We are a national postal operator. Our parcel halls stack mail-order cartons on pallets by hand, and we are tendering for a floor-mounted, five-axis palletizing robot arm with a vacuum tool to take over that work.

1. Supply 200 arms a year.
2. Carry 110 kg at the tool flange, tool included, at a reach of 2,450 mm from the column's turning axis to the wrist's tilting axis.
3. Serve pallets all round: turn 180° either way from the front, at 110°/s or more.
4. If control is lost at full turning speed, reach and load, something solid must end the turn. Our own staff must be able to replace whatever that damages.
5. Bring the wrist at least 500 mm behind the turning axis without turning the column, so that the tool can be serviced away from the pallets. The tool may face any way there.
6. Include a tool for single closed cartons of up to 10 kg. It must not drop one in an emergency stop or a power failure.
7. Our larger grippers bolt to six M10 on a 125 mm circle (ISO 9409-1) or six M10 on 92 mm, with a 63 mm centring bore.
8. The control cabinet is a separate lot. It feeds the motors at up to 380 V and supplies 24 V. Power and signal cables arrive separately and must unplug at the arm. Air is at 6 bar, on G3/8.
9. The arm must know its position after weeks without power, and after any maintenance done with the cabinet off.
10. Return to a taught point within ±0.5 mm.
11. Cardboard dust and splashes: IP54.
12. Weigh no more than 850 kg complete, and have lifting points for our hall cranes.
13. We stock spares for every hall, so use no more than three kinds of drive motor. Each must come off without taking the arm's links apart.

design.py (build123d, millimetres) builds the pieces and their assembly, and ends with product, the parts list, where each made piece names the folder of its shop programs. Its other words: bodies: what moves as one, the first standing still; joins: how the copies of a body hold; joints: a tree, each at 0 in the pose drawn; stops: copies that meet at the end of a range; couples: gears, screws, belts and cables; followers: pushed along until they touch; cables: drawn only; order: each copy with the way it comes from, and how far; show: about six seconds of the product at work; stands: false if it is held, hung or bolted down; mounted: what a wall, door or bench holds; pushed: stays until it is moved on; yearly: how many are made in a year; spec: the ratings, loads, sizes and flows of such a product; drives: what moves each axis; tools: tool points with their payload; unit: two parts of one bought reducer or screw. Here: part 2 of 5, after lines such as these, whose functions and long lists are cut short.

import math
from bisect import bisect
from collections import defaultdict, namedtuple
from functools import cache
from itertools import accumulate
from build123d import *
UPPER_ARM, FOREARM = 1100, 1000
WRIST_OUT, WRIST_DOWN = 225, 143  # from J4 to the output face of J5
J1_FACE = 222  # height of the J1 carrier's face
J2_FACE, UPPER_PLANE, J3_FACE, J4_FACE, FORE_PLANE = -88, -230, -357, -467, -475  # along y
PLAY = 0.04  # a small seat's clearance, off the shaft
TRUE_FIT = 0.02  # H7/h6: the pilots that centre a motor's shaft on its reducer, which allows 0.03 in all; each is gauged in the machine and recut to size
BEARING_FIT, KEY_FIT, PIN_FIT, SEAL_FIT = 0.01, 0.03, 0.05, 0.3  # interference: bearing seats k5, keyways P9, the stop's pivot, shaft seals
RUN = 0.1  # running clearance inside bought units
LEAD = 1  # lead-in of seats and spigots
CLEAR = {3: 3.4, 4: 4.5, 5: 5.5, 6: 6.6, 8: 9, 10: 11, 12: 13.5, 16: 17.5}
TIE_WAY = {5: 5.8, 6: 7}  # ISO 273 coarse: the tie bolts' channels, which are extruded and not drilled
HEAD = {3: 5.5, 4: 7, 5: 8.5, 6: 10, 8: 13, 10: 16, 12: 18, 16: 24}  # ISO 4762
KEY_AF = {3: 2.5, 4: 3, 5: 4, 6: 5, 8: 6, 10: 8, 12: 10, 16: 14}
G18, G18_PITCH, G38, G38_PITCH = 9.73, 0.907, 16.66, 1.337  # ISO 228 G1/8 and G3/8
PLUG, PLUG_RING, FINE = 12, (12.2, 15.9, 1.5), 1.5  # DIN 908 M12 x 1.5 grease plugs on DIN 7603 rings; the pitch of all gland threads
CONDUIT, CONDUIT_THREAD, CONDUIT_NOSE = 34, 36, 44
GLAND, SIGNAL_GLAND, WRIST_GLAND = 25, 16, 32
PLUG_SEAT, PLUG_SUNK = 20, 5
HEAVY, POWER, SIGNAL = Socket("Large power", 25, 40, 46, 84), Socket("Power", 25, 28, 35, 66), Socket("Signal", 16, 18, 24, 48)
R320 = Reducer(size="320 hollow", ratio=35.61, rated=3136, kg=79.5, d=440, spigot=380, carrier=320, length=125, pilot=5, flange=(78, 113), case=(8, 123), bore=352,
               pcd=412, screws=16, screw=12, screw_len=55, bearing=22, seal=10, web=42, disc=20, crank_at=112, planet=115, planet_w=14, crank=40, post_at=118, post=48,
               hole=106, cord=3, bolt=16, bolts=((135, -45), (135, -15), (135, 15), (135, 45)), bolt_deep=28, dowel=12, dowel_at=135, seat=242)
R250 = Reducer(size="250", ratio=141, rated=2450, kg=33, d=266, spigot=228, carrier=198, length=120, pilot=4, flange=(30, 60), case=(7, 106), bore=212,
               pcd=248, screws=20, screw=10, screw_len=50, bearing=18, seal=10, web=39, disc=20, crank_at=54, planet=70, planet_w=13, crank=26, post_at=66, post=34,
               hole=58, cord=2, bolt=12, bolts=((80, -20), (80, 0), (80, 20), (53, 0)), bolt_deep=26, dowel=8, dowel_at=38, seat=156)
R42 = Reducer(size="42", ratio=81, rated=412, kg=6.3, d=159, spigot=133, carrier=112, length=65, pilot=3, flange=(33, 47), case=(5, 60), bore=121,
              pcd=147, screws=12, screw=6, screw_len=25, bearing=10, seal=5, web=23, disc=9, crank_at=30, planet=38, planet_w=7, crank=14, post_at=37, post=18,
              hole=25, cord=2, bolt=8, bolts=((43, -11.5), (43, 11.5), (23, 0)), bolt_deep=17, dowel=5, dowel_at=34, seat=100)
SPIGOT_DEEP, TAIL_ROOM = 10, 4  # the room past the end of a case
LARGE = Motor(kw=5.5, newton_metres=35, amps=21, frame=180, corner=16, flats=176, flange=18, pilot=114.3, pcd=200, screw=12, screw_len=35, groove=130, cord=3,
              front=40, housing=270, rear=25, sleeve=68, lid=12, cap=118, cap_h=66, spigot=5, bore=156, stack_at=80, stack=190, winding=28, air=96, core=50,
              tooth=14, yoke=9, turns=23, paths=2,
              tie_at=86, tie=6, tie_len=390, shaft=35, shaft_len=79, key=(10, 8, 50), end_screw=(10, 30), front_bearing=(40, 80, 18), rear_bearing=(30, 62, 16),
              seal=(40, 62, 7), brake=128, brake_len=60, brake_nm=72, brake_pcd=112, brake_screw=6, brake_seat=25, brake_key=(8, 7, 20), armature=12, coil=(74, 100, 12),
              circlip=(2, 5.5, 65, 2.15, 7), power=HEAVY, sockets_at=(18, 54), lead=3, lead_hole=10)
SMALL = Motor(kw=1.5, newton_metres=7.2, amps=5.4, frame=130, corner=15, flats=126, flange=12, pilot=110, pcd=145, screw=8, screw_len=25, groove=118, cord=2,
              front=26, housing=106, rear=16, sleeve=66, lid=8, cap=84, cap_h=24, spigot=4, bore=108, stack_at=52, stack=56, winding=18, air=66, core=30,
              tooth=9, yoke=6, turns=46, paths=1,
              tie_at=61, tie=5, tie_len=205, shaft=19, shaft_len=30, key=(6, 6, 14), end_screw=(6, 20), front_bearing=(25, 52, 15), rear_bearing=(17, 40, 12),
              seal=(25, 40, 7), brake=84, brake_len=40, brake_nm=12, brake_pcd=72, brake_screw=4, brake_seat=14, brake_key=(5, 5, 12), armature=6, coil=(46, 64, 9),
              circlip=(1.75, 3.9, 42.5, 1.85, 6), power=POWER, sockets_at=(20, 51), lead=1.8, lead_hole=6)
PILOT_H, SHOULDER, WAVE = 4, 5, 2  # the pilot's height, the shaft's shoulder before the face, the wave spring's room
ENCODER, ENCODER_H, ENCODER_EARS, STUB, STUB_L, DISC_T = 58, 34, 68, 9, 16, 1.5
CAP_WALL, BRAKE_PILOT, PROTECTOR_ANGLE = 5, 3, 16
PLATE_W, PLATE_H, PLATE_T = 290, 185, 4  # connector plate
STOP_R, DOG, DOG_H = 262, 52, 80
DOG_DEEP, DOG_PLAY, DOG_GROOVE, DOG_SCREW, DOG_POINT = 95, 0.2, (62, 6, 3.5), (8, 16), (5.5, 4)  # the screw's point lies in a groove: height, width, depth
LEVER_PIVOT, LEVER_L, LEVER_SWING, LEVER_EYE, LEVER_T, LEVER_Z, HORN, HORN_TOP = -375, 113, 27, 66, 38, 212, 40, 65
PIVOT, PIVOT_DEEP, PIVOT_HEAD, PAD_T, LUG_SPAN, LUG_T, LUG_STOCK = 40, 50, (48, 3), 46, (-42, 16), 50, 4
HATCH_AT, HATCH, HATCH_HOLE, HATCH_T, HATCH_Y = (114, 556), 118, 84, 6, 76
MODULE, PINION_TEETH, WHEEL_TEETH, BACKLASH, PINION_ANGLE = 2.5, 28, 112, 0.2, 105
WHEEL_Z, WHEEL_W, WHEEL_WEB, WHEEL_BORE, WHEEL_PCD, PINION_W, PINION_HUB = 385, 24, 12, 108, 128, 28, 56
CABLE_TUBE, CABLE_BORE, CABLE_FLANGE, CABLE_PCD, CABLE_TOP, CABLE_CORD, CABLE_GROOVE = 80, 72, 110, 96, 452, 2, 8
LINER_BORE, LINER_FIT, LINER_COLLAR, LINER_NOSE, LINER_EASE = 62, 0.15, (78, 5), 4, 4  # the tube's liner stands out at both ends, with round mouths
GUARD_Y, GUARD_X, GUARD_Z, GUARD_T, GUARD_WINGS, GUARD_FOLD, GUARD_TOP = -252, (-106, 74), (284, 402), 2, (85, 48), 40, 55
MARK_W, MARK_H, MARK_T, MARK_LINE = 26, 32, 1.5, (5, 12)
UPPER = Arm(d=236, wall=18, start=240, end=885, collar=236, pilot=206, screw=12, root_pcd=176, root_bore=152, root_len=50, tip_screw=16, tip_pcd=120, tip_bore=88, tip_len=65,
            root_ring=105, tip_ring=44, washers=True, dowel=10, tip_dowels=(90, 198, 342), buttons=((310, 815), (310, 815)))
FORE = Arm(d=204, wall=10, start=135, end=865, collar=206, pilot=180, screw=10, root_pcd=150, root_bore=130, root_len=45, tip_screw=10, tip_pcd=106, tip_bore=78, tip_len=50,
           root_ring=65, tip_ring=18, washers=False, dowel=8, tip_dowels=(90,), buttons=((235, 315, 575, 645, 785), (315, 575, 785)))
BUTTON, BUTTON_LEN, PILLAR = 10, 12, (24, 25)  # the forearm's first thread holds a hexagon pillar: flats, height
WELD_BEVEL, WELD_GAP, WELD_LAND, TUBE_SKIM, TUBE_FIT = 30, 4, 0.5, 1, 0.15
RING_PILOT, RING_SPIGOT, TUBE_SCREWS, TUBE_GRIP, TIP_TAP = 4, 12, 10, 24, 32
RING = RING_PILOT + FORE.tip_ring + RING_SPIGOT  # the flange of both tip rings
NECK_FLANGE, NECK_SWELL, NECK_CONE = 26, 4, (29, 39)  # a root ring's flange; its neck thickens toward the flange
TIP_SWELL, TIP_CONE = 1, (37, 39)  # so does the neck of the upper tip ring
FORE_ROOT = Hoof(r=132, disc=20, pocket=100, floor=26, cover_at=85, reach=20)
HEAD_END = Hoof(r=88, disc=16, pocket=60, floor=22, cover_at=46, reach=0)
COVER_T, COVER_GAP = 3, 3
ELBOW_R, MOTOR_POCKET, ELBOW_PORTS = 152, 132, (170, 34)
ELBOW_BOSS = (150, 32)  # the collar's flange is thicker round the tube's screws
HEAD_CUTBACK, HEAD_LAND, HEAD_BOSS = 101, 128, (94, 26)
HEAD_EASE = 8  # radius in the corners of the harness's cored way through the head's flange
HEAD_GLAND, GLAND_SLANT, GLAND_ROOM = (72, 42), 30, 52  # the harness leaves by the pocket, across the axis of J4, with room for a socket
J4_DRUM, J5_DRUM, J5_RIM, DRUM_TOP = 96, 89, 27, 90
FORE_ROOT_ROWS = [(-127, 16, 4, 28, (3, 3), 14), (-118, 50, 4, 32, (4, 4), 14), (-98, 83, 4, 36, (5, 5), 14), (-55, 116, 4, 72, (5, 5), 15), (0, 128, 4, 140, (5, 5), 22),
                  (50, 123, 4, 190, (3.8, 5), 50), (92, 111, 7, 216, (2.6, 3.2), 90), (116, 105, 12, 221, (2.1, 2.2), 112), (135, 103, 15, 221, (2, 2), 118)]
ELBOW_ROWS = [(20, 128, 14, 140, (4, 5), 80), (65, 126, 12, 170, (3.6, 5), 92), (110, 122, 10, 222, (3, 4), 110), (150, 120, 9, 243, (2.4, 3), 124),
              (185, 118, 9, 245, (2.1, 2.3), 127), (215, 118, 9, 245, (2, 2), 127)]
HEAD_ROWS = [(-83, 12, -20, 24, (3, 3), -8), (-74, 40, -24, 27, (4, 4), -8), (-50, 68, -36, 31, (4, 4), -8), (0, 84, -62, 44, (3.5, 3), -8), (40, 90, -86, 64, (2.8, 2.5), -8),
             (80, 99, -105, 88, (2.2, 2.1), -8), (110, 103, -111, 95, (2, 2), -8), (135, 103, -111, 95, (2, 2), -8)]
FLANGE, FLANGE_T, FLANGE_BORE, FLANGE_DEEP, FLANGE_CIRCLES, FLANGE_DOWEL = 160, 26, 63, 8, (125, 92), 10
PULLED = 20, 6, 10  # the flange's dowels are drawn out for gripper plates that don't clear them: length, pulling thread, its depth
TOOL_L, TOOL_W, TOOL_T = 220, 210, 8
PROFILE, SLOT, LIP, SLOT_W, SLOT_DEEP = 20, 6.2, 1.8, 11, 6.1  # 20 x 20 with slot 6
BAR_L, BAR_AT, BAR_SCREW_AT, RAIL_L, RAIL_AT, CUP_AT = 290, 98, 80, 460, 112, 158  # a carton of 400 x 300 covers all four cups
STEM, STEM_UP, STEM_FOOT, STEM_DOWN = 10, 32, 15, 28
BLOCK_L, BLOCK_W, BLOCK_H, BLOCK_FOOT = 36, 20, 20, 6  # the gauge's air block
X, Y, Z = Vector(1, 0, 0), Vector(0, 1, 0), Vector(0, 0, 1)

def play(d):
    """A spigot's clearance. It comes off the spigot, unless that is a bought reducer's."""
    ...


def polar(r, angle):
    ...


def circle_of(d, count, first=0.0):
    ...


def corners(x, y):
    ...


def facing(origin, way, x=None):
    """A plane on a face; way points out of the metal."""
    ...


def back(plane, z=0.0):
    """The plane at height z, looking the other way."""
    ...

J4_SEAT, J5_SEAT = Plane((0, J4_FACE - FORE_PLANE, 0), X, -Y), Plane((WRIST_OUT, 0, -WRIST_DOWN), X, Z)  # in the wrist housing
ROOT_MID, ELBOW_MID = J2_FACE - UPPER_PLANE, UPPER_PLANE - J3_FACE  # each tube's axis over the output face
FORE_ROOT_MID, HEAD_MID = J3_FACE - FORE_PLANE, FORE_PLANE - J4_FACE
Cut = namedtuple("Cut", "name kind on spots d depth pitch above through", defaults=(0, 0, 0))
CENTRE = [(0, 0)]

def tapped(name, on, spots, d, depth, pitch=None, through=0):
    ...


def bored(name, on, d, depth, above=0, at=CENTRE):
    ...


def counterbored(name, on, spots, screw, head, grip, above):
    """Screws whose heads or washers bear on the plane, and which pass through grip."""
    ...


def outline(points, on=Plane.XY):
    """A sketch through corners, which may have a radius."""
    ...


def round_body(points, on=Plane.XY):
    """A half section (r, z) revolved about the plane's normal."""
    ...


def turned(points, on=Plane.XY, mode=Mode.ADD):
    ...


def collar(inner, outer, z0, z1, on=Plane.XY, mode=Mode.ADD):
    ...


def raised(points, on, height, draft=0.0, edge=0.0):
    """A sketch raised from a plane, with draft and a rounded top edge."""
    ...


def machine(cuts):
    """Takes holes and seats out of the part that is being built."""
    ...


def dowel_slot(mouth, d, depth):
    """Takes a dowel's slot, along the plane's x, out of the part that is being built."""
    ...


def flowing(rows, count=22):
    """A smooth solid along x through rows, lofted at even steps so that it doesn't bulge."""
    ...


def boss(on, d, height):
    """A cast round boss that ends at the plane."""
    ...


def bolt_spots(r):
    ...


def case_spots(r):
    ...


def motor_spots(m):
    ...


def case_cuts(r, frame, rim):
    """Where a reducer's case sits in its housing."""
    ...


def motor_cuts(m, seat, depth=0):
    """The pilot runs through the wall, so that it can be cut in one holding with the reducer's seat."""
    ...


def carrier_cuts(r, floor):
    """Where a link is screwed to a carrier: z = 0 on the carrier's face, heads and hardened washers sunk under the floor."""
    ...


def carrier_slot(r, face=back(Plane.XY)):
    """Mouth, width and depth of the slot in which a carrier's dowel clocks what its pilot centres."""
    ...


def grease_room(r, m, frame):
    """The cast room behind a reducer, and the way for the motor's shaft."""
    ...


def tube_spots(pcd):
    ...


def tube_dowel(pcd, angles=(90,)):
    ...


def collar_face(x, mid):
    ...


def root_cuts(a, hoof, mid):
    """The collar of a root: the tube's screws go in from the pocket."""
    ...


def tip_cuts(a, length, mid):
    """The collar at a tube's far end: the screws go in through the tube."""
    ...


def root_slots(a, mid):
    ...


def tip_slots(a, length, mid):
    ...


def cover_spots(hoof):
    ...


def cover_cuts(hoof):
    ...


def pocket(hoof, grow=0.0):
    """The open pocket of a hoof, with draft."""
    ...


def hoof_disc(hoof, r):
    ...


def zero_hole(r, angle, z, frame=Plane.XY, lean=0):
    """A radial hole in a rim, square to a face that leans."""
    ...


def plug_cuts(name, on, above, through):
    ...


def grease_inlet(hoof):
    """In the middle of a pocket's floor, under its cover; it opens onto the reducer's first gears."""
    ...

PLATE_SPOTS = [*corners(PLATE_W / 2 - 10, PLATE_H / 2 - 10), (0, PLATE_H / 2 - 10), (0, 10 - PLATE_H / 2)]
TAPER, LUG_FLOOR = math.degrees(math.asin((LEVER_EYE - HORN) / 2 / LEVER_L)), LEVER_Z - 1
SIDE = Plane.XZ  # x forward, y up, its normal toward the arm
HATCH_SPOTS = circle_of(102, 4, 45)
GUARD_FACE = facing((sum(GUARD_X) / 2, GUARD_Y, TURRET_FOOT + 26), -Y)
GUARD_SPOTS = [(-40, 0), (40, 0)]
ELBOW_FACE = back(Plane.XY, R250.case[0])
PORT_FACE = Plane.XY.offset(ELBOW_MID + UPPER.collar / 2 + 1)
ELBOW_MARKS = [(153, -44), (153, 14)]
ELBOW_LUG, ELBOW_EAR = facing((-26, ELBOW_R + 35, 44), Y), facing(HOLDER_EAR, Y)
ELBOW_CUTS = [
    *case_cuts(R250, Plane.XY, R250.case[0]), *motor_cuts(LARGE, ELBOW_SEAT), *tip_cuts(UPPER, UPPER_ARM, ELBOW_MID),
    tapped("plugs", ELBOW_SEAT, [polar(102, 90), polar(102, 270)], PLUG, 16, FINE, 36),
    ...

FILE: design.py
@cache
def elbow_skin():
    with BuildPart() as skin:
        add(flowing(ELBOW_ROWS, 14))
        turned([(0, R250.case[0]), (ELBOW_R, R250.case[0]), (ELBOW_R, 96, 60), (ELBOW_R - 8, R250.seat - 2, 8), (MOTOR_POCKET - 2, R250.seat), (0, R250.seat)])
        x, y = ELBOW_PORTS
        add(raised([(x - 26, -y - 24, 20), (x + 26, -y - 24, 20), (x + 28, 0), (x + 26, y + 27, 24), (x - 26, y + 27, 24), (x - 28, 0)], PORT_FACE.offset(-34), 34))  # pad of the conduits
        add(raised([(100, -92), (170, -92, 12), (173, 0), (170, 92, 12), (100, 92)], ELBOW_FACE.offset(-70), 70))  # pad of the zero marks
        add(boss(ELBOW_LUG, 34, 48))
        add(raised([(-17, -17, 14), (17, -17, 14), (17, 64, 14), (-17, 64, 14)], ELBOW_EAR.offset(-44), 44, 2, 2))  # ear of the conduit's holder
    return skin.part


@cache
def elbow_rooms():
    """The neck's hollow, the motor's pocket and the grease room."""
    bore, land, thick = UPPER.tip_bore / 2 - 3, ELBOW_BOSS[0] / 2, ELBOW_BOSS[1]
    with BuildPart() as neck:
        turned([(0, 1 - RING_PILOT), (bore, 1 - RING_PILOT), (bore, 7 - thick), (bore + 7, -thick), (land, -thick), (land + 6, -26), (103, -27, 4), (103, -110), (0, -110)],
               collar_face(UPPER_ARM - UPPER.end, ELBOW_MID))
        collar(0, 2 * MOTOR_POCKET + 26, 0, 280, mode=Mode.SUBTRACT)
    motor = round_body([(0, R250.seat), (MOTOR_POCKET, R250.seat), (MOTOR_POCKET + 2, 260), (0, 260)])
    return neck.part, motor, grease_room(R250, LARGE, Plane.XY)


@cache
def make_elbow():
    with BuildPart() as elbow:
        add(elbow_skin())
        add(elbow_rooms(), mode=Mode.SUBTRACT)
        machine(ELBOW_CUTS)
        for slot in tip_slots(UPPER, UPPER_ARM, ELBOW_MID):
            dowel_slot(*slot)
    return elbow.part


# ================================================================ forearm: root and head
# The forearm's zero holes face the lines of the elbow's marks when it is square to the upper arm.
FORE_ZEROS = [math.degrees(math.atan2(y, x - MARK_LINE[1])) - 90 for x, y in ELBOW_MARKS]
FORE_PORT = facing((FORE_ROOT.pocket + 6, 0, FORE_ROOT_MID), -X)
FORE_ROOT_CUTS = [*carrier_cuts(R250, FORE_ROOT.floor), *cover_cuts(FORE_ROOT), *root_cuts(FORE, FORE_ROOT, FORE_ROOT_MID), *grease_inlet(FORE_ROOT),
                  Cut("conduit seat", "spot", FORE_PORT, CENTRE, 50, 0, 0, 10), tapped("conduit", FORE_PORT, CENTRE, CONDUIT_THREAD, 16, FINE),
                  *(zero_hole(FORE_ROOT.r, angle, 2) for angle in FORE_ZEROS)]


@cache
def fore_root_skin():
    with BuildPart() as skin:
        add(flowing(FORE_ROOT_ROWS))
        add(hoof_disc(FORE_ROOT, R250))
    return skin.part


def fore_root_room():
    return round_body([(0, 1 - RING_PILOT), (58, 1 - RING_PILOT), (55, -16, 4), (0, -16)], collar_face(FORE.start, FORE_ROOT_MID))


@cache
def make_forearm_root():
    with BuildPart() as root:
        add(fore_root_skin())
        add([pocket(FORE_ROOT), fore_root_room()], mode=Mode.SUBTRACT)
        machine(FORE_ROOT_CUTS)
        for slot in carrier_slot(R250), *root_slots(FORE, FORE_ROOT_MID):
            dowel_slot(*slot)
    return root.part


HEAD_EARTH = facing((HEAD_BOSS[0], FORE.collar / 2 + 2, HEAD_BOSS[1]), Y, -X)
HEAD_PORT = facing((HEAD_GLAND[0], 0, HEAD_GLAND[1]), (-X).rotate(Axis.Y, GLAND_SLANT), Y)
HEAD_CUTS = [*carrier_cuts(R42, HEAD_END.floor), *cover_cuts(HEAD_END), *tip_cuts(FORE, FOREARM, HEAD_MID), tapped("gland", HEAD_PORT, CENTRE, WRIST_GLAND, 17, FINE, 58),
             *grease_inlet(HEAD_END), tapped("earth screw", HEAD_EARTH, CENTRE, 6, 14), zero_hole(HEAD_END.r - 4, 90, 10)]
HEAD_RELIEF = [(-120, -130), (HEAD_CUTBACK + 18, -130), (HEAD_CUTBACK, 0), (HEAD_CUTBACK + 18, 130), (-120, 130)]


@cache
def head_skin():
    with BuildPart() as skin:
        add(flowing(HEAD_ROWS))
        ridge = raised([(-130, 2), (0, -1), (130, 2), (0, 5)], Plane.YZ.offset(-130), 260)
        add(raised(HEAD_RELIEF, Plane.XY.offset(2), -130) - ridge, mode=Mode.SUBTRACT)  # room for the wrist housing
        add(boss(back(Plane.XY, -R42.pilot), HEAD_LAND, 8))
        add(boss(HEAD_EARTH, 30, 30))
    return skin.part


@cache
def head_room():
    face, neck = collar_face(FOREARM - FORE.end, HEAD_MID), FORE.tip_bore / 2 - 3
    with BuildPart() as room:
        turned([(0, -25), (80, -25, 4), (76, -46, 10), (50, -62, 10), (0, -62)], face)
        split(bisect_by=Plane.XY.offset(8), keep=Keep.TOP)
        turned([(0, -22), (neck, -22, HEAD_EASE), (neck, 1 - RING_PILOT), (0, 1 - RING_PILOT)], face)
        extrude(outline([(-37, 16, HEAD_EASE), (37, 16, HEAD_EASE), (18, 40, 6), (-18, 40, 6)], face.offset(-20)), amount=8, dir=-X)
        collar(0, GLAND_ROOM + 8, -13, 30, HEAD_PORT, Mode.SUBTRACT)  # wall of the gland
    return room.part


def gland_recess():
    return round_body([(0, 0), (GLAND_ROOM / 2, 0), (GLAND_ROOM / 2, 40), (0, 40)], HEAD_PORT)


@cache
def make_forearm_head():
    with BuildPart() as head:
        add(head_skin())
        add([pocket(HEAD_END), gland_recess(), head_room()], mode=Mode.SUBTRACT)
        machine(HEAD_CUTS)
        for slot in carrier_slot(R42), *tip_slots(FORE, FOREARM, HEAD_MID):
            dowel_slot(*slot)
    return head.part


# ================================================================ wrist housing, which carries both wrist motors
J4_RIM = J4_FACE - FORE_PLANE
PLUG_AT = 77
J4_PLUG, J5_PLUG = facing((0, J4_RIM - PLUG_AT, J4_DRUM - 5), Z), facing((WRIST_OUT, J5_DRUM - 2, PLUG_AT - WRIST_DOWN), Y)
WRIST_CUTS = [*case_cuts(R42, J4_SEAT, J4_RIM), *motor_cuts(SMALL, J4_SEAT.offset(R42.seat)), *case_cuts(R42, J5_SEAT, J5_RIM), *motor_cuts(SMALL, J5_SEAT.offset(R42.seat)),
              *plug_cuts("J4 outlet", J4_PLUG, PLUG_SUNK, 30), *plug_cuts("J5 outlet", J5_PLUG, PLUG_SUNK, 30),
              zero_hole(J4_DRUM, 90, J4_RIM + 10, J4_SEAT), zero_hole(J5_DRUM, 0, 68, J5_SEAT)]
WRIST_LOW = J5_RIM - WRIST_DOWN
WRIST_WEB = [(-20, -90), (90, WRIST_LOW + 1, 60), (WRIST_OUT, WRIST_LOW + 1), (WRIST_OUT, -57), (134, -52, 36), (68, 62), (20, 60)]
WRIST_POCKET = [(36, -90, 4), (92, -102, 30), (128, -102, 8), (128, -66, 14), (96, -20, 3), (80, -56, 60)]


@cache
def wrist_skin():
    with BuildPart() as skin:
        turned([(0, J4_RIM), (J4_DRUM, J4_RIM), (J4_DRUM - 3, DRUM_TOP + 4, 8), (87, DRUM_TOP + 7), (86, R42.seat), (0, R42.seat)], J4_SEAT)
        turned([(0, J5_RIM), (J5_DRUM, J5_RIM), (J5_DRUM, DRUM_TOP, 3), (86, DRUM_TOP + 3), (85, R42.seat), (0, R42.seat)], J5_SEAT)
        add(raised(WRIST_WEB, SIDE, 82, 2, 10))
    return skin.part


def wrist_rooms():
    return grease_room(R42, SMALL, J4_SEAT), grease_room(R42, SMALL, J5_SEAT), raised(WRIST_POCKET, SIDE, 68)


@cache
def make_wrist_housing():
    with BuildPart() as wrist:
        add(wrist_skin())
        add(wrist_rooms(), mode=Mode.SUBTRACT)
        machine(WRIST_CUTS)
    return wrist.part


# ================================================================ tubes and their rings
def weld_sizes(a):
    """Radii of the tube's bored end and of the weld's root, and how far each bevel leans."""
    seat = a.d / 2 - a.wall + TUBE_SKIM
    return seat, seat + WELD_LAND, (a.d / 2 - seat - WELD_LAND) * math.tan(math.radians(WELD_BEVEL))


def tube_length(a):
    return a.end - a.start - a.root_ring - a.tip_ring


def tube_end(a):
    """Half section of an end, from the outside to the bore."""
    seat, root, lean = weld_sizes(a)
    return [(a.d / 2, lean), (root, 0), (seat, 0), (seat, RING_SPIGOT + 2), (seat - TUBE_SKIM, RING_SPIGOT + 2 + 4 * TUBE_SKIM)]


def accessory_cuts(a, start, length):
    """The threads that lie in a piece of this length, which starts so far from the joint."""
    rows = [[(at - start, 0) for at in row if start < at < start + length] for row in a.buttons]
    return [tapped("accessory threads", facing((side * a.d / 2, 0, 0), X * side, Z), spots, BUTTON, a.wall + 4) for side, spots in zip((1, -1), rows) if spots]


def tube_cuts(a):
    return accessory_cuts(a, a.start + a.root_ring, tube_length(a))


@cache
def make_tube(a):
    with BuildPart() as tube:
        turned([*tube_end(a), *((r, tube_length(a) - z) for r, z in tube_end(a)[::-1])])
        machine(tube_cuts(a))
    return tube.part


@cache
def make_weld(a):
    _, root, lean = weld_sizes(a)
    with BuildPart() as bead:
        turned([(root, -WELD_GAP), (a.d / 2, -WELD_GAP - lean), (a.d / 2, lean), (root, 0)])
    return bead.part


def ring_outside(a, bore, top):
    """Pilot, rim flush with the tube, bevel, and the step that sets the weld's gap."""
    (_, root, lean), pilot = weld_sizes(a), (a.pilot - play(a.pilot)) / 2
    return [(bore / 2, LEAD), (bore / 2 + LEAD, 0), (pilot - LEAD, 0), (pilot, LEAD), (pilot, RING_PILOT + 0.2), (a.d / 2, RING_PILOT + 0.2), (a.d / 2, top - WELD_GAP - lean),
            (root, top - WELD_GAP), (root, top)]


def necked_section(a, bore, length, flange, swell, cone):
    seat, top = weld_sizes(a)[0], RING_PILOT + length
    return [*ring_outside(a, bore, top), (seat, top), (seat, cone[1]), (seat - swell, cone[0]), (seat - swell, flange, 2),
            (bore / 2 + LEAD, flange), (bore / 2, flange - LEAD)]


def tip_ring_section(a):
    spigot, bore, top = weld_sizes(a)[0] - TUBE_FIT / 2, a.tip_bore / 2, RING_PILOT + a.tip_ring
    if top > RING:
        return necked_section(a, a.tip_bore, a.tip_ring, RING, TIP_SWELL, TIP_CONE)
    return [*ring_outside(a, a.tip_bore, top), (spigot, top), (spigot, RING - LEAD), (spigot - LEAD, RING), (bore + LEAD, RING), (bore, RING - LEAD)]


def root_ring_section(a):
    return necked_section(a, a.root_bore, a.root_ring, NECK_FLANGE, NECK_SWELL, NECK_CONE)


def ring_cuts(a, root):
    face = back(Plane.XY)
    screws = (tapped("screws", face, tube_spots(a.root_pcd), a.screw, NECK_FLANGE + 4) if root
              else Cut("screws", "drill", face, tube_spots(a.tip_pcd), CLEAR[a.tip_screw], RING + 1))
    spots = tube_dowel(a.root_pcd) if root else tube_dowel(a.tip_pcd, a.tip_dowels)
    threads = accessory_cuts(a, a.start - RING_PILOT, RING_PILOT + a.root_ring) if root else []
    return [screws, Cut("dowels", "ream", face, [(x, -y) for x, y in spots], a.dowel, a.dowel + 2), *threads]


@cache
def make_root_ring(a):
    with BuildPart() as ring:
        turned(root_ring_section(a))
        machine(ring_cuts(a, True))
    return ring.part


@cache
def make_tip_ring(a):
    with BuildPart() as ring:
        turned(tip_ring_section(a))
        machine(ring_cuts(a, False))
    return ring.part


# ================================================================ covers, plates and marks
def round_holes(spots, d):
    """Holes in the sketch that is being built."""
    add([Face(Wire.make_circle(d / 2)).moved(Pos(x, y)) for x, y in spots], mode=Mode.SUBTRACT)


@cache
def make_cover(hoof):
    with BuildPart() as cover:
        with BuildSketch():
            Circle(hoof.pocket - COVER_GAP)
            round_holes(cover_spots(hoof), CLEAR[4])
        extrude(amount=COVER_T)
    return cover.part


HATCH_CUTS = [tapped("power glands", Plane.XY.offset(HATCH_T), [(0, -22), (0, 22)], GLAND, HATCH_T + 3, FINE),
              tapped("encoder glands", Plane.XY.offset(HATCH_T), [(28, 0), (-28, 0)], SIGNAL_GLAND, HATCH_T + 3, FINE)]


@cache
def make_hatch():
    with BuildPart() as hatch:
        with BuildSketch():
            Circle(HATCH / 2)
            round_holes(HATCH_SPOTS, CLEAR[5])
        extrude(amount=HATCH_T)
        machine(HATCH_CUTS)
    return hatch.part


# Bulkhead connectors of size 24 B: cut-out 112 x 35, screws 130 x 32.
INLET_AT, INLET_CUT, INLET_SCREWS = [(-48, -37), (-48, 37)], (112, 35), corners(65, 16)
PLATE_FACE = Plane.XY.offset(PLATE_T)
PLATE_CUTS = [tapped("connector screws", PLATE_FACE, [(a + x, b + y) for a, b in INLET_AT for x, y in INLET_SCREWS], 4, PLATE_T + 2),
              tapped("air inlet", PLATE_FACE, [(-85, 0)], 16, PLATE_T + 3, FINE), tapped("earth screws", PLATE_FACE, [(-10, 0), (-58, 0), (-113, 0)], 6, PLATE_T + 2)]
PLATE_OUTLINE = [(x, y, 6) for x, y in corners(PLATE_W / 2, PLATE_H / 2)]
PLATE_WINDOWS = [[(a + x, b + y, 2) for x, y in corners(INLET_CUT[0] / 2, INLET_CUT[1] / 2)] for a, b in INLET_AT]


@cache
def make_connector_plate():
    with BuildPart() as plate:
        with BuildSketch():
            add(outline(PLATE_OUTLINE))
            add([outline(window) for window in PLATE_WINDOWS], mode=Mode.SUBTRACT)
            round_holes(PLATE_SPOTS, CLEAR[6])
        extrude(amount=PLATE_T)
        machine(PLATE_CUTS)
    return plate.part


@cache
def make_zero_mark():
    with BuildPart() as mark:
        with BuildSketch():
            RectangleRounded(MARK_W, MARK_H, 2)
            round_holes(CENTRE, CLEAR[4])
        extrude(amount=MARK_T)
        with BuildSketch(Plane.XY.offset(MARK_T)), Locations((sum(MARK_LINE) / 2, 0)):
            Rectangle(MARK_LINE[1] - MARK_LINE[0], 0.2)  # the engraved line
        extrude(amount=-0.3, mode=Mode.SUBTRACT)
    return mark.part


GUARD_HALF, GUARD_BEND, GUARD_RELIEF = (GUARD_X[1] - GUARD_X[0]) / 2, 3, 4
GUARD_LOW, GUARD_HIGH = (z - GUARD_FACE.origin.Z for z in GUARD_Z)


def fold(hinge, width, angle, leg):
    """A bend and its leg. The plane's x is the way that the sheet runs, and it folds toward -y."""
    with BuildPart() as flap:
        with BuildSketch(hinge):
            with BuildLine():
                bend = JernArc((0, GUARD_T / 2), (1, 0), GUARD_BEND + GUARD_T / 2, -angle)
                Line(bend @ 1, bend @ 1 + (bend % 1) * leg)
            trace(line_width=GUARD_T)
        extrude(amount=width)
    return flap.part

@cache
def make_conduit_guard():
    """Keeps the hanging conduit out of the gap of J1."""
    wing_top = GUARD_HIGH - GUARD_RELIEF
    with BuildPart() as guard:
        with BuildSketch():
            with Locations((0, (GUARD_LOW + GUARD_HIGH) / 2)):
                Rectangle(2 * GUARD_HALF, GUARD_HIGH - GUARD_LOW)
            round_holes(GUARD_SPOTS, CLEAR[6])
        extrude(amount=GUARD_T)
        add(fold(Plane((-GUARD_HALF, GUARD_LOW, 0), -X, Y), wing_top - GUARD_LOW, GUARD_FOLD, GUARD_WINGS[0]))
        add(fold(Plane((GUARD_HALF, wing_top, 0), X, -Y), wing_top - GUARD_LOW, GUARD_FOLD, GUARD_WINGS[1]))
        add(fold(Plane((GUARD_RELIEF - GUARD_HALF, GUARD_HIGH, 0), Y, X), 2 * (GUARD_HALF - GUARD_RELIEF), 90, GUARD_TOP))
    return guard.part


# ================================================================ the stop of J1
DOG_R = (DOG - DOG_PLAY) / 2
DOG_SECTION = [(0, DOG_DEEP), (DOG_R - LEAD, DOG_DEEP), (DOG_R, DOG_DEEP - LEAD), (DOG_R, 2 - DOG_H), (DOG_R - 2, -DOG_H), (0, -DOG_H)]


@cache
def make_stop_dog():
    at, width, deep = DOG_GROOVE
    with BuildPart() as dog:
        turned(DOG_SECTION)
        collar(2 * (DOG_R - deep), DOG, at - width / 2, at + width / 2, mode=Mode.SUBTRACT)
    return dog.part


LEVER_BACK, LEVER_NOSE = -LEVER_EYE / 2, LEVER_L + HORN / 2
LEVER_OUTLINE = [(x, side * (LEVER_EYE / 2 - x * math.sin(math.radians(TAPER))) / math.cos(math.radians(TAPER)), r)
                 for x, side, r in ((LEVER_BACK, -1, 28), (LEVER_NOSE, -1, 18), (LEVER_NOSE, 1, 18), (LEVER_BACK, 1, 28))]
LEVER_CUTS = [bored("pivot", Plane.XY.offset(LEVER_T), PIVOT + RUN, LEVER_T + 1, above=1)]
HORN_AT = Plane((LEVER_L, 0, HORN_TOP))


@cache
def make_stop_lever():
    with BuildPart() as lever:
        extrude(outline(LEVER_OUTLINE), amount=LEVER_T, dir=Z)
        turned([(0, 0), (HORN / 2 - LEAD - RUN, 0), (HORN / 2 - RUN, -LEAD), (HORN / 2 - RUN, LEVER_T - HORN_TOP), (0, LEVER_T - HORN_TOP)], HORN_AT)
        machine(LEVER_CUTS)
    return lever.part


PIVOT_TOP = LEVER_T + 3 * RUN
PIVOT_SECTION = [(0, -PIVOT_DEEP), (PIVOT / 2 - LEAD, -PIVOT_DEEP), (PIVOT / 2, LEAD - PIVOT_DEEP), (PIVOT / 2, PIVOT_TOP), (PIVOT_HEAD[0] / 2, PIVOT_TOP),
                 (PIVOT_HEAD[0] / 2, PIVOT_TOP + PIVOT_HEAD[1]), (0, PIVOT_TOP + PIVOT_HEAD[1])]


@cache
def make_pivot_pin():
    with BuildPart() as pin:
        turned(PIVOT_SECTION)
    return pin.part


# ================================================================ J1 gears and cable tube
def gear_outline(teeth):
    """Involute teeth at 20 degrees, one of them on the x axis."""
    # Case-hardened: the flanks see 720 MPa at peak torque and full speed, and bear 1,500. Bores and faces are ground after the quench.
    pitch = MODULE * teeth / 2
    base, tip, root, ease = pitch * math.cos(math.radians(20)), pitch + MODULE, pitch - 1.25 * MODULE, 0.3 * MODULE
    involute = lambda r: math.tan(a := math.acos(min(base / r, 1))) - a
    half = lambda r: math.degrees((math.pi * MODULE - BACKLASH) / 4 / pitch + involute(pitch) - involute(r))
    flank = [(r, half(r)) for r in (root + ease, pitch, tip)]
    foot, step, edges = flank[0][1] + math.degrees(ease * 0.6 / root), 360 / teeth, []
    for at in (k * step for k in range(teeth)):
        rising, falling = [polar(r, at - a) for r, a in flank], [polar(r, at + a) for r, a in flank[::-1]]
        edges += [Edge.make_line(polar(root, at - foot), rising[0]), Edge.make_three_point_arc(*rising), Edge.make_line(rising[2], falling[0]),
                  Edge.make_three_point_arc(*falling), Edge.make_line(falling[2], polar(root, at + foot)), Edge.make_line(polar(root, at + foot), polar(root, at + step - foot))]
    return Face(Wire(edges))


def keyway(bore, key):
    """Width and reach of a hub's keyway, DIN 6885."""
    return key[0], bore / 2 + {10: 3.3, 8: 3.3, 6: 2.8, 5: 2.3}[key[0]]


def hub_bore(bore, key, z0, z1):
    width, reach = keyway(bore, key)
    collar(0, bore, z0, z1, mode=Mode.SUBTRACT)
    extrude(outline([(0, -width / 2), (reach, -width / 2), (reach, width / 2), (0, width / 2)], Plane.XY.offset(z0)), amount=z1 - z0, dir=Z, mode=Mode.SUBTRACT)


WHEEL_RECESS = 244
WHEEL_CUTS = [Cut("screws", "drill", Plane.XY.offset(WHEEL_WEB), circle_of(WHEEL_PCD, 6), CLEAR[8], WHEEL_WEB + 1)]


@cache
def make_centre_wheel():
    with BuildPart() as wheel:
        extrude(gear_outline(WHEEL_TEETH), amount=WHEEL_W, dir=Z)
        turned([(0, 0), (WHEEL_BORE / 2 + LEAD, 0), (WHEEL_BORE / 2, LEAD), (WHEEL_BORE / 2, WHEEL_WEB), (WHEEL_RECESS / 2, WHEEL_WEB, 2), (WHEEL_RECESS / 2, WHEEL_W), (0, WHEEL_W)],
               mode=Mode.SUBTRACT)
        machine(WHEEL_CUTS)
    return wheel.part


PINION_L, PINION_FILLET = LARGE.shaft_len - SHOULDER + 2, 2


@cache
def make_pinion():
    with BuildPart() as pinion:
        extrude(gear_outline(PINION_TEETH), amount=PINION_W, dir=Z)
        turned([(0, PINION_W), (PINION_HUB / 2 + PINION_FILLET, PINION_W - 1), (PINION_HUB / 2 + PINION_FILLET, PINION_W), (PINION_HUB / 2, PINION_W, PINION_FILLET),
                (PINION_HUB / 2, PINION_L - LEAD), (PINION_HUB / 2 - LEAD, PINION_L), (0, PINION_L)])
        hub_bore(LARGE.shaft, LARGE.key, 0, PINION_L)
        turned([(0, PINION_L), (LARGE.shaft / 2 + 0.6, PINION_L), (0, PINION_L - LARGE.shaft / 2 - 0.6)], mode=Mode.SUBTRACT)  # lead-in
    return pinion.part


CABLE_L, CABLE_FLANGE_T = CABLE_TOP - J1_FACE, 8
CABLE_SECTION = [(CABLE_BORE / 2 + LEAD, -CABLE_FLANGE_T), (CABLE_FLANGE / 2, -CABLE_FLANGE_T), (CABLE_FLANGE / 2, 0), (CABLE_TUBE / 2, 0), (CABLE_TUBE / 2, CABLE_L - 4),
                 (CABLE_TUBE / 2 - 1.5, CABLE_L), (CABLE_BORE / 2 + 0.5, CABLE_L), (CABLE_BORE / 2, CABLE_L - 0.5), (CABLE_BORE / 2, LEAD - CABLE_FLANGE_T)]
CABLE_CUTS = [Cut("screws", "drill", back(Plane.XY, -CABLE_FLANGE_T), circle_of(CABLE_PCD, 4, 45), CLEAR[6], CABLE_FLANGE_T + 1)]


@cache
def make_cable_tube():
    width, deep = groove(CABLE_CORD)
    with BuildPart() as tube:
        turned(CABLE_SECTION)
        collar(CABLE_TUBE - 2 * deep, CABLE_FLANGE, CABLE_GROOVE - width / 2, CABLE_GROOVE + width / 2, mode=Mode.SUBTRACT)  # O-ring in the carrier's bore
        machine(CABLE_CUTS)
    return tube.part


LINER_R, LINER_LOW, LINER_TOP = (CABLE_BORE + LINER_FIT) / 2, -CABLE_FLANGE_T - LINER_NOSE, CABLE_L + LINER_COLLAR[1]
LINER_SECTION = [(LINER_R - 0.5, LINER_LOW), (LINER_R, LINER_LOW + 2), (LINER_R, CABLE_L), (LINER_COLLAR[0] / 2, CABLE_L), (LINER_COLLAR[0] / 2, LINER_TOP),
                 (LINER_BORE / 2, LINER_TOP, LINER_EASE), (LINER_BORE / 2, LINER_LOW, LINER_EASE)]


@cache
def make_tube_liner():
    with BuildPart() as liner:
        turned(LINER_SECTION)
    return liner.part


# ================================================================ servo motors; all their pieces are drawn from the mounting face
Stations = namedtuple("Stations", "bearing seal rear rear_bearing sleeve brake encoder lid end")


def stations(m):
    """Where each part of a motor begins."""
    bearing, rear = m.front + m.spigot - 1 - m.front_bearing[2], m.front + m.housing
    sleeve = rear + m.rear
    brake = sleeve + m.spigot - BRAKE_PILOT
    return Stations(bearing, bearing - m.seal[2] - 3, rear, rear - m.spigot + m.circlip[4], sleeve, brake, brake + m.brake_len, sleeve + m.sleeve, sleeve + m.sleeve + m.lid)


def octagon(m):
    return [(x, y, 8) for x, y in circle_of(m.flats / math.cos(math.pi / 8), 8, 22.5)]


def square_flange(m):
    return [(x, y, m.corner) for x, y in corners(m.frame / 2, m.frame / 2)]


def tie_spots(m):
    return circle_of(2 * m.tie_at, 4, 22.5)


def brake_spots(m):
    return circle_of(m.brake_pcd, 3, 90)


def spigot(d, z0, z1, fit=TRUE_FIT):
    """A pilot from z0 to z1, with its clearance and a lead-in at z1."""
    r, lead = (d - fit) / 2, math.copysign(LEAD, z1 - z0)
    turned([(0, z0), (r, z0), (r, z1 - lead), (r - LEAD, z1), (0, z1)])


def groove(cord):
    """Width and depth of an O-ring's groove."""
    return {2: (3, 1.5), 3: (4, 2.3)}[cord]


def front_shield_cuts(m):
    at, top = stations(m), Plane.XY.offset(m.front + m.spigot)
    return [bored("bearing H7", top, m.front_bearing[1], m.front_bearing[2] + 1 + WAVE), bored("seal H8", Plane.XY.offset(at.bearing - WAVE), m.seal[1], at.bearing - WAVE - at.seal),
            bored("way for the shaft", Plane.XY.offset(at.seal), m.seal[0] + 4, at.seal + PILOT_H + 1, above=1),
            Cut("mounting holes", "drill", back(Plane.XY), motor_spots(m), CLEAR[m.screw], m.flange + 1),
            tapped("tie bolts", Plane.XY.offset(m.front), tie_spots(m), m.tie, m.front - (at.end - m.tie_len) + 3)]


@cache
def make_front_shield(m):
    width, deep = groove(m.cord)
    with BuildPart() as shield:
        extrude(outline(square_flange(m)), amount=m.flange, dir=Z)
        extrude(outline(octagon(m)), amount=m.front, dir=Z)
        spigot(m.bore, m.front, m.front + m.spigot)
        spigot(m.pilot, 0, -PILOT_H)
        collar(m.groove - width, m.groove + width, 0, deep, mode=Mode.SUBTRACT)
        machine(front_shield_cuts(m))
    return shield.part


STATOR_STEP = 5  # the extrusion's bore is this much under the stator, and stays as its shoulder


def extrusion(m, z0, z1):
    with BuildSketch(Plane.XY.offset(z0)) as profile:
        add(outline(octagon(m)))
        round_holes(CENTRE, m.bore - STATOR_STEP)
        round_holes(tie_spots(m), TIE_WAY[m.tie])
    extrude(profile.sketch, amount=z1 - z0)


def housing_cuts(m):
    rear = stations(m).rear
    return [bored("stator", Plane.XY.offset(rear), m.bore, rear - m.stack_at), bored("front shield", back(Plane.XY, m.front), m.bore, m.spigot + 1)]


@cache
def make_motor_housing(m):
    with BuildPart() as housing:
        extrusion(m, m.front, stations(m).rear)
        machine(housing_cuts(m))
    return housing.part


def lead_spots(m):
    """The ways of the three phases, and of the thermal protector's pair."""
    return [polar((m.bore + m.brake) / 4, angle) for angle in (0, PROTECTOR_ANGLE)]


def rear_shield_cuts(m):
    at = stations(m)
    top, floor = Plane.XY.offset(at.sleeve + m.spigot), at.rear_bearing + m.rear_bearing[2]
    return [bored("bearing H7", back(Plane.XY, at.rear - m.spigot), m.rear_bearing[1], m.circlip[4] + m.rear_bearing[2]),
            bored("way for the shaft", back(Plane.XY, floor), m.rear_bearing[1] - 8, at.brake - floor + 1, above=1),
            bored("pilot of the brake", top, m.brake + PLAY, BRAKE_PILOT),
            Cut("tie bolts", "drill", Plane.XY.offset(at.sleeve), tie_spots(m), CLEAR[m.tie], m.rear + 1),
            Cut("leads", "drill", top, lead_spots(m), m.lead_hole, m.rear + 2 * m.spigot + 1), tapped("brake screws", Plane.XY.offset(at.brake), brake_spots(m), m.brake_screw, 13)]


@cache
def make_rear_shield(m):
    at = stations(m)
    with BuildPart() as shield:
        extrude(outline(octagon(m), Plane.XY.offset(at.rear)), amount=m.rear, dir=Z)
        spigot(m.bore, at.rear, at.rear - m.spigot)
        spigot(m.bore, at.sleeve, at.sleeve + m.spigot, play(m.bore))
        collar(0, m.circlip[2], at.rear_bearing - m.circlip[3], at.rear_bearing, mode=Mode.SUBTRACT)  # groove of the circlip
        machine(rear_shield_cuts(m))
    return shield.part


def socket_faces(m):
    return [facing((m.flats / 2, 0, stations(m).sleeve + z), X) for z in m.sockets_at]


def sleeve_cuts(m):
    at, (power, signal), wall = stations(m), socket_faces(m), (m.flats - m.bore) / 2
    return [bored("cap", Plane.XY.offset(at.lid), m.bore, m.sleeve - 2), bored("rear shield", back(Plane.XY, at.sleeve), m.bore, 3),
            tapped("power socket", power, CENTRE, m.power.thread, wall + 6, FINE), tapped("signal socket", signal, CENTRE, SIGNAL.thread, wall + 6, FINE)]


@cache
def make_brake_sleeve(m):
    at = stations(m)
    with BuildPart() as sleeve:
        extrusion(m, at.sleeve, at.lid)
        machine(sleeve_cuts(m))
    return sleeve.part


def cap_cuts(m):
    at = stations(m)
    return [Cut("tie bolt seats", "spot", Plane.XY.offset(at.end), tie_spots(m), HEAD[m.tie] + 3, 0, 0, 2),
            Cut("tie bolts", "drill", Plane.XY.offset(at.end), tie_spots(m), CLEAR[m.tie], m.lid + 1)]


@cache
def cap_skin(m):
    at = stations(m)
    with BuildPart() as skin:
        add(raised(octagon(m), Plane.XY.offset(at.lid), m.lid + 1, 2, 1))
        turned([(0, at.end), (m.cap / 2 + 4, at.end), (m.cap / 2 + 4, at.end + 1), (m.cap / 2 + 1, at.end + 1, 2.5), (m.cap / 2 - 1, at.end + m.cap_h, 5), (0, at.end + m.cap_h)])
    return skin.part


def cap_room(m):
    at, inner = stations(m), m.cap / 2 - CAP_WALL
    top = at.end + m.cap_h - CAP_WALL
    return round_body([(0, at.lid - 12), (m.bore / 2 - 6, at.lid - 12), (m.bore / 2 - 7, at.lid + m.lid - 6, 3), (inner + 1, at.lid + m.lid - 6, 3), (inner - 1, top, 3), (0, top)])


@cache
def make_encoder_cap(m):
    at = stations(m)
    with BuildPart() as cap:
        add(cap_skin(m))
        spigot(m.bore, at.lid, at.lid - m.spigot, play(m.bore))
        add(cap_room(m), mode=Mode.SUBTRACT)
        machine(cap_cuts(m))
    return cap.part


def shaft_steps(m):
    """Diameter and end of each step, from the output end."""
    at = stations(m)
    return [(m.shaft, -SHOULDER), (m.front_bearing[0] + BEARING_FIT, at.bearing + m.front_bearing[2]), (m.core + 3, m.stack_at), (m.core - play(m.core), m.stack_at + m.stack),
            (m.rear_bearing[0] + 6, at.rear_bearing), (m.rear_bearing[0] + BEARING_FIT, at.brake + 2), (m.brake_seat, at.encoder - 4), (STUB, at.encoder + STUB_L)]


def shaft_section(m):
    steps, z, points = shaft_steps(m), -m.shaft_len, []
    for (before, _), (d, end), (after, _) in zip([(0, 0)] + steps, steps, steps[1:] + [(0, 0)]):
        points += [(d / 2 - 0.5, z), (d / 2, z + 0.5)] if d > before else [(d / 2, z)]
        points += [(d / 2, end - 0.5), (d / 2 - 0.5, end)] if d > after else [(d / 2, end)]
        z = end
    return [(0, -m.shaft_len), *points, (0, z)]


def key_seats(m):
    """Each key, on the plane of its keyway's floor."""
    out, hub = -(m.shaft_len + SHOULDER) / 2, stations(m).brake + 5 + m.brake_key[2] / 2
    return [(key, Plane((keyway(d, key)[1] - 0.3 - key[1], 0, z), Z, X)) for key, d, z in ((m.key, m.shaft, out), (m.brake_key, m.brake_seat, hub))]


def shaft_cuts(m):
    return [tapped("end screw", back(Plane.XY, -m.shaft_len), CENTRE, m.end_screw[0], m.end_screw[1] - 3),
            tapped("encoder screw", Plane.XY.offset(stations(m).encoder + STUB_L), CENTRE, 3, 11)]


@cache
def make_motor_shaft(m):
    with BuildPart() as shaft:
        turned(shaft_section(m))
        for (width, height, length), floor in key_seats(m):
            with BuildSketch(floor):
                SlotOverall(length, width - KEY_FIT)
            extrude(amount=height, mode=Mode.SUBTRACT)
        machine(shaft_cuts(m))
    return shaft.part


# ================================================================ tool flange and vacuum tool
FLANGE_FACE, FLANGE_PLUG = back(Plane.XY, -FLANGE_T), back(Plane.XY, FLANGE_DEEP + PLUG_SUNK - FLANGE_T)
FLANGE_GRIP, FLANGE_PILOT = 9.5, R42.carrier + play(R42.carrier)  # the heads of the carrier's bolts lie under the floor of the bore
FLANGE_SECTION = [(0, 0), (FLANGE_PILOT / 2, 0), (FLANGE_PILOT / 2, R42.pilot - 0.5), (FLANGE_PILOT / 2 + 0.5, R42.pilot), (FLANGE / 2 - LEAD, R42.pilot), (FLANGE / 2, R42.pilot - LEAD),
                  (FLANGE / 2, LEAD - FLANGE_T), (FLANGE / 2 - LEAD, -FLANGE_T), (FLANGE_BORE / 2 + LEAD, -FLANGE_T), (FLANGE_BORE / 2, LEAD - FLANGE_T),
                  (FLANGE_BORE / 2, FLANGE_DEEP - FLANGE_T), (0, FLANGE_DEEP - FLANGE_T)]
TOOL_SPOTS, TOOL_DOWELS = circle_of(FLANGE_CIRCLES[0], 6, 30), circle_of(FLANGE_CIRCLES[0], 2)
FLANGE_CUTS = [*counterbored("carrier bolts", back(Plane.XY, -FLANGE_GRIP), bolt_spots(R42), R42.bolt, HEAD[R42.bolt], FLANGE_GRIP, FLANGE_T - FLANGE_GRIP),
               tapped("tool screws", FLANGE_FACE, TOOL_SPOTS + circle_of(FLANGE_CIRCLES[1], 6, 30), 10, 16),
               Cut("tool dowels H7", "ream", FLANGE_FACE, TOOL_DOWELS, FLANGE_DOWEL, PULLED[0] - TOOL_T + 2),
               *plug_cuts("grease inlet", FLANGE_PLUG, PLUG_SUNK, 18), zero_hole(FLANGE / 2, 0, -4)]
FLANGE_SLOT = carrier_slot(R42, Plane.XY)


@cache
def make_tool_flange():
    with BuildPart() as flange:
        turned(FLANGE_SECTION)
        machine(FLANGE_CUTS)
        dowel_slot(*FLANGE_SLOT)
    return flange.part


TOOL_FACE = Plane.XY.offset(TOOL_T)  # the plate's z points down, away from the flange
VALVE_AT, VALVE_HOLES, EJECTOR_AT, EJECTOR_HOLES = (-20, 0), [(-17.5, 9), (17.5, 9)], (-4, -88), [(-34, 0), (34, 0)]
BAR_SPOTS, TOOL_GLAND = corners(BAR_AT, BAR_SCREW_AT), (-65, -82)
TOOL_SLOT = Plane((*TOOL_DOWELS[1], TOOL_T)), FLANGE_DOWEL, TOOL_T  # one dowel locates the plate, and the other clocks it here
TOOL_OUTLINE = [(x, y, 8) for x, y in corners(TOOL_L / 2, TOOL_W / 2)]
TOOL_CUTS = [Cut("flange screws", "drill", TOOL_FACE, TOOL_SPOTS, CLEAR[10], TOOL_T + 1), Cut("dowel", "ream", TOOL_FACE, TOOL_DOWELS[:1], FLANGE_DOWEL, TOOL_T + 1),
             Cut("bar screws", "drill", TOOL_FACE, BAR_SPOTS, CLEAR[5], TOOL_T + 1),
             tapped("valve and ejector", TOOL_FACE, [(a + x, b + y) for (a, b), holes in ((VALVE_AT, VALVE_HOLES), (EJECTOR_AT, EJECTOR_HOLES)) for x, y in holes], 3, TOOL_T + 1),
             tapped("gland", TOOL_FACE, [TOOL_GLAND], GLAND, TOOL_T + 3, FINE)]


@cache
def make_tool_plate():
    with BuildPart() as plate:
        extrude(outline(TOOL_OUTLINE), amount=TOOL_T, dir=Z)
        machine(TOOL_CUTS)
        dowel_slot(*TOOL_SLOT)
    return plate.part


def slotted_profile():
    """The corners of the 20 x 20 section."""
    h = PROFILE / 2
    side = [(h, 1 - h), (h, -SLOT / 2), (h - LIP, -SLOT / 2), (h - LIP, -SLOT_W / 2), (h - LIP - 1.6, -SLOT_W / 2), (h - SLOT_DEEP, -2.8)]
    side += [(x, -y) for x, y in side[::-1]]
    return [point for k in range(4) for x, y in side for point in [[(x, y), (-y, x), (-x, -y), (y, -x)][k]]]


BAR_CUTS = [Cut("rail screws", "drill", Plane.XY.offset(PROFILE / 2), [(-RAIL_AT, 0), (RAIL_AT, 0)], CLEAR[5], PROFILE + 1)]
RAIL_CUTS = [Cut("cup stems", "drill", Plane.XY.offset(PROFILE / 2), [(-CUP_AT, 0), (CUP_AT, 0)], STEM + 0.2, PROFILE + 1)]


@cache
def make_cross_bar():
    with BuildPart() as bar:
        extrude(outline(slotted_profile(), Plane.YZ), amount=BAR_L / 2, both=True)
        machine(BAR_CUTS)
    return bar.part


@cache
def make_rail():
    with BuildPart() as rail:
        extrude(outline(slotted_profile(), Plane.YZ), amount=RAIL_L / 2, both=True)
        machine(RAIL_CUTS)
    return rail.part


STEM_THREAD = 14
STEM_CUTS = [tapped("cup G1/8", back(Plane.XY, -STEM_DOWN), CENTRE, G18, 10, G18_PITCH), tapped("elbow", Plane.XY.offset(STEM_UP), CENTRE, 5, 7, through=STEM_UP + STEM_DOWN - 10)]


@cache
def make_cup_stem():
    with BuildPart() as stem:  # M10 x 1 over the top 14
        turned([(0, -STEM_DOWN), (STEM_FOOT / 2 - 0.5, -STEM_DOWN), (STEM_FOOT / 2, 0.5 - STEM_DOWN), (STEM_FOOT / 2, 0), (STEM / 2, 0), (STEM / 2, STEM_UP - 0.7),
                (STEM / 2 - 0.7, STEM_UP), (0, STEM_UP)])
        machine(STEM_CUTS)
    return stem.part


BLOCK_FOOT_L, BLOCK_SCREW, BLOCK_PORT = 19, -19.5, 7.5
BLOCK_ENDS = [facing((0, s * BLOCK_L / 2, BLOCK_PORT), Y * s) for s in (-1, 1)]
BLOCK_CUTS = [tapped("gauge G1/8", Plane.XY.offset(BLOCK_H), CENTRE, G18, 11, G18_PITCH),
              Cut("motor screw", "drill", Plane.XY.offset(BLOCK_FOOT), [(BLOCK_SCREW, 0)], CLEAR[8], BLOCK_FOOT + 1),
              *[tapped("fitting G1/8", end, CENTRE, G18, 8, G18_PITCH) for end in BLOCK_ENDS], Cut("air way", "drill", BLOCK_ENDS[0], CENTRE, 6, BLOCK_L - 6)]


@cache
def make_gauge_block():
    with BuildPart() as block:
        Box(BLOCK_W, BLOCK_L, BLOCK_H, align=(Align.CENTER, Align.CENTER, Align.MIN))
        with Locations((-BLOCK_W / 2, 0, 0)):
            Box(BLOCK_FOOT_L - 0.3, BLOCK_L, BLOCK_FOOT, align=(Align.MAX, Align.CENTER, Align.MIN))  # its edge lies against the motor's flat
        machine(BLOCK_CUTS)
    return block.part


# ================================================================ bought: fasteners, bearings, seals
def hexagon(flats, z0, z1, mode=Mode.ADD, on=Plane.XY):
    extrude(outline(circle_of(flats / math.cos(math.pi / 6), 6), on.offset(z0)), amount=z1 - z0, dir=on.z_dir, mode=mode)


def slab(x0, x1, y0, y1, z0, z1, radius=0, mode=Mode.ADD):
    extrude(outline([(x, y, radius)[:3 if radius else 2] for x, y in ((x0, y0), (x1, y0), (x1, y1), (x0, y1))], Plane.XY.offset(z0)), amount=z1 - z0, dir=Z, mode=mode)


def pins(spots, d, z0, z1, mode=Mode.ADD):
    add([Solid.make_cylinder(d / 2, z1 - z0, Plane((x, y, z0))) for x, y in spots], mode=mode)


@cache
def make_cap_screw(d, length):
    with BuildPart() as screw:
        turned([(0, -length), (d / 2 - 0.4, -length), (d / 2, 0.4 - length), (d / 2, 0), (HEAD[d] / 2, 0), (HEAD[d] / 2, 0.9 * d), (HEAD[d] / 2 - 0.1 * d, d), (0, d)])
        hexagon(KEY_AF[d], 0.45 * d, d, Mode.SUBTRACT)
    return screw.part


@cache
def make_button_screw(d, length):
    head, high, key = {4: (7.6, 2.2, 2.5), 5: (9.5, 2.75, 3), 6: (10.5, 3.3, 4), 8: (14, 4.4, 5), 10: (17.5, 5.5, 6)}[d]
    with BuildPart() as screw:
        turned([(0, -length), (d / 2, -length), (d / 2, 0), (head / 2, 0), (head / 2, 0.2 * high), (0.4 * head, 0.7 * high), (0.24 * head, high), (0, high)])
        hexagon(key, 0.35 * high, high, Mode.SUBTRACT)
    return screw.part


@cache
def make_flange_screw():
    with BuildPart() as screw:
        add(make_button_screw(5, 25))
        collar(5, 11.8, 0, 1)
    return screw.part


@cache
def make_set_screw(d, length):
    """Set screws and taper plugs."""
    with BuildPart() as screw:
        turned([(0, -length), (d / 2 - 0.6, -length), (d / 2, 0.6 - length), (d / 2, 0), (0, 0)])
        hexagon(d / 2, -d / 2, 0, Mode.SUBTRACT)
    return screw.part


@cache
def make_dog_screw():
    (d, length), (point, long) = DOG_SCREW, DOG_POINT
    with BuildPart() as screw:
        add(make_set_screw(d, length - long))
        collar(0, point, -length, long - length)
    return screw.part


@cache
def make_pillar():
    flats, high = PILLAR
    with BuildPart() as pillar:
        hexagon(flats, 0, high)
        collar(0, BUTTON, -BUTTON_LEN, 0)
        collar(0, BUTTON, high - 16, high, mode=Mode.SUBTRACT)
    return pillar.part


@cache
def make_circlip(m):
    thick, wide, d, *_ = m.circlip
    with BuildPart() as ring:  # drawn without its lugs
        collar(d - 2 * wide, d, 0, thick)
        slab(-4, 4, -d, 0, 0, thick, mode=Mode.SUBTRACT)
    return ring.part


@cache
def make_dowel(d, length):
    with BuildPart() as pin:
        turned([(0, 0), (0.4 * d, 0), (d / 2, 0.1 * d), (d / 2, length - 0.1 * d), (0.4 * d, length), (0, length)])
    return pin.part


@cache
def make_threaded_dowel():
    length, screw, deep = PULLED
    with BuildPart() as pin:
        add(make_dowel(FLANGE_DOWEL, length))
        collar(0, screw, length - deep, length, mode=Mode.SUBTRACT)
    return pin.part


@cache
def make_bush(bore, outside, length):
    """Washers, springs drawn flat, sleeves."""
    with BuildPart() as bush:
        collar(bore, outside, 0, length)
    return bush.part


@cache
def make_nut(d, flats, high):
    with BuildPart() as nut:
        hexagon(flats, 0, high)
        collar(0, d, 0, high, mode=Mode.SUBTRACT)
    return nut.part


@cache
def make_slot_nut():
    with BuildPart() as nut:
        extrude(outline([(-5.2, 0), (-5.2, -1.3), (-3, -3.6), (3, -3.6), (5.2, -1.3), (5.2, 0), (2.95, 0), (2.95, 1), (-2.95, 1), (-2.95, 0)], Plane.YZ), amount=6, both=True)
        collar(0, 5, -4, 2, mode=Mode.SUBTRACT)
    return nut.part


@cache
def make_key(width, height, length):
    with BuildPart() as key:
        with BuildSketch():
            SlotOverall(length, width)
        extrude(amount=height)
    return key.part


@cache
def make_plug():
    with BuildPart() as plug:
        turned([(0, -12), (PLUG / 2, -12), (PLUG / 2, 0), (8.5, 0), (8.5, 3), (0, 3)])
        hexagon(6, -4, 3, Mode.SUBTRACT)
    return plug.part


@cache
def make_o_ring(middle, cord):
    with BuildPart() as ring:
        Torus(middle / 2, cord / 2)
    return ring.part


@cache
def make_lip_seal(bore, outside, width):
    """Drawn free: its lip stands inside the shaft, and its rubber case outside the seat. The open side, toward +z, faces the grease."""
    a, b = bore / 2, (outside + SEAL_FIT) / 2
    lip = a - 0.12 * (b - a)
    with BuildPart() as seal:
        turned([(a + 0.3 * (b - a), 0), (b, 0), (b, width), (b - 0.2 * (b - a), width), (b - 0.2 * (b - a), 0.25 * width), (a + 0.45 * (b - a), 0.25 * width),
                (a + 0.35 * (b - a), 0.85 * width), (lip, 0.85 * width), (lip, 0.6 * width)])
    return seal.part


def race(bore, outside, width):
    """Circle and radius of a bearing's balls."""
    return (bore + outside) / 2, min(0.15 * (outside - bore), 0.36 * width)


@cache
def make_inner_ring(bore, outside, width):
    circle, ball = race(bore, outside, width)
    with BuildPart() as ring:
        turned([(bore / 2 + 0.6, 0), (circle / 2 - 0.6 * ball, 0), (circle / 2 - 0.6 * ball, width), (bore / 2 + 0.6, width), (bore / 2, width - 0.6), (bore / 2, 0.6)])
        with Locations((0, 0, width / 2)):
            Torus(circle / 2, ball + RUN / 2, mode=Mode.SUBTRACT)
    return ring.part


@cache
def make_outer_ring(bore, outside, width):
    # The row of balls in their cage is drawn as one ring on it
    circle, ball = race(bore, outside, width)
    with BuildPart() as ring:
        collar(circle + 1.2 * ball, outside, 0, width)
        with Locations((0, 0, width / 2)):
            Torus(circle / 2, ball)
    return ring.part


# ================================================================ bought: cycloidal reducers, drawn without teeth and rollers
def hold_at(r):
    return r.web + 2 * r.disc + 3


def pin_ring(r):
    """Circle and diameter of the case's pins."""
    return r.bore - 0.6 * r.bearing, round(0.36 * r.bearing)


def throw(r):
    return round(r.crank / 22, 1)


def crank_spots(r):
    return circle_of(2 * r.crank_at, 3, 60)


def post_spots(r):
    return circle_of(2 * r.post_at, 3)


def planet_at(r):
    return r.length + 2 if r is R320 else 2


def face_groove(r):
    return r.carrier - 2.7 * r.cord


def case_groove(r):
    return r.flange[1] + 5


def radial_ring(d, cord):
    """The middle of an O-ring that lies in a groove of a spigot."""
    return d - 2 * groove(cord)[1] + cord


@cache
def make_reducer_case(r):
    (f0, f1), (z0, z1), (circle, pin), (width, deep) = r.flange, r.case, pin_ring(r), groove(r.cord)
    pilot, end = r.spigot / 2, min(f1 + SPIGOT_DEEP + 3, z1)
    tail = [(pilot - 4.5, end), (pilot - 4.5, z1)] if end < z1 else []
    with BuildPart() as case:
        turned([(r.bore / 2, z0), (pilot, z0), (pilot, f0), (r.d / 2, f0), (r.d / 2, f1), (pilot, f1), (pilot, end - LEAD), (pilot - LEAD, end), *tail, (r.bore / 2, z1),
                (r.bore / 2, hold_at(r) + 1), (circle / 2, hold_at(r) + 1), (circle / 2, r.web - 1), (r.bore / 2, r.web - 1)])
        pins(circle_of(circle, 30, 6), pin, r.web + 1, hold_at(r) - 1)
        collar(2 * (pilot - deep), r.d, case_groove(r) - width / 2, case_groove(r) + width / 2, mode=Mode.SUBTRACT)
        pins(case_spots(r), CLEAR[r.screw], f0, f1, Mode.SUBTRACT)
    return case.part
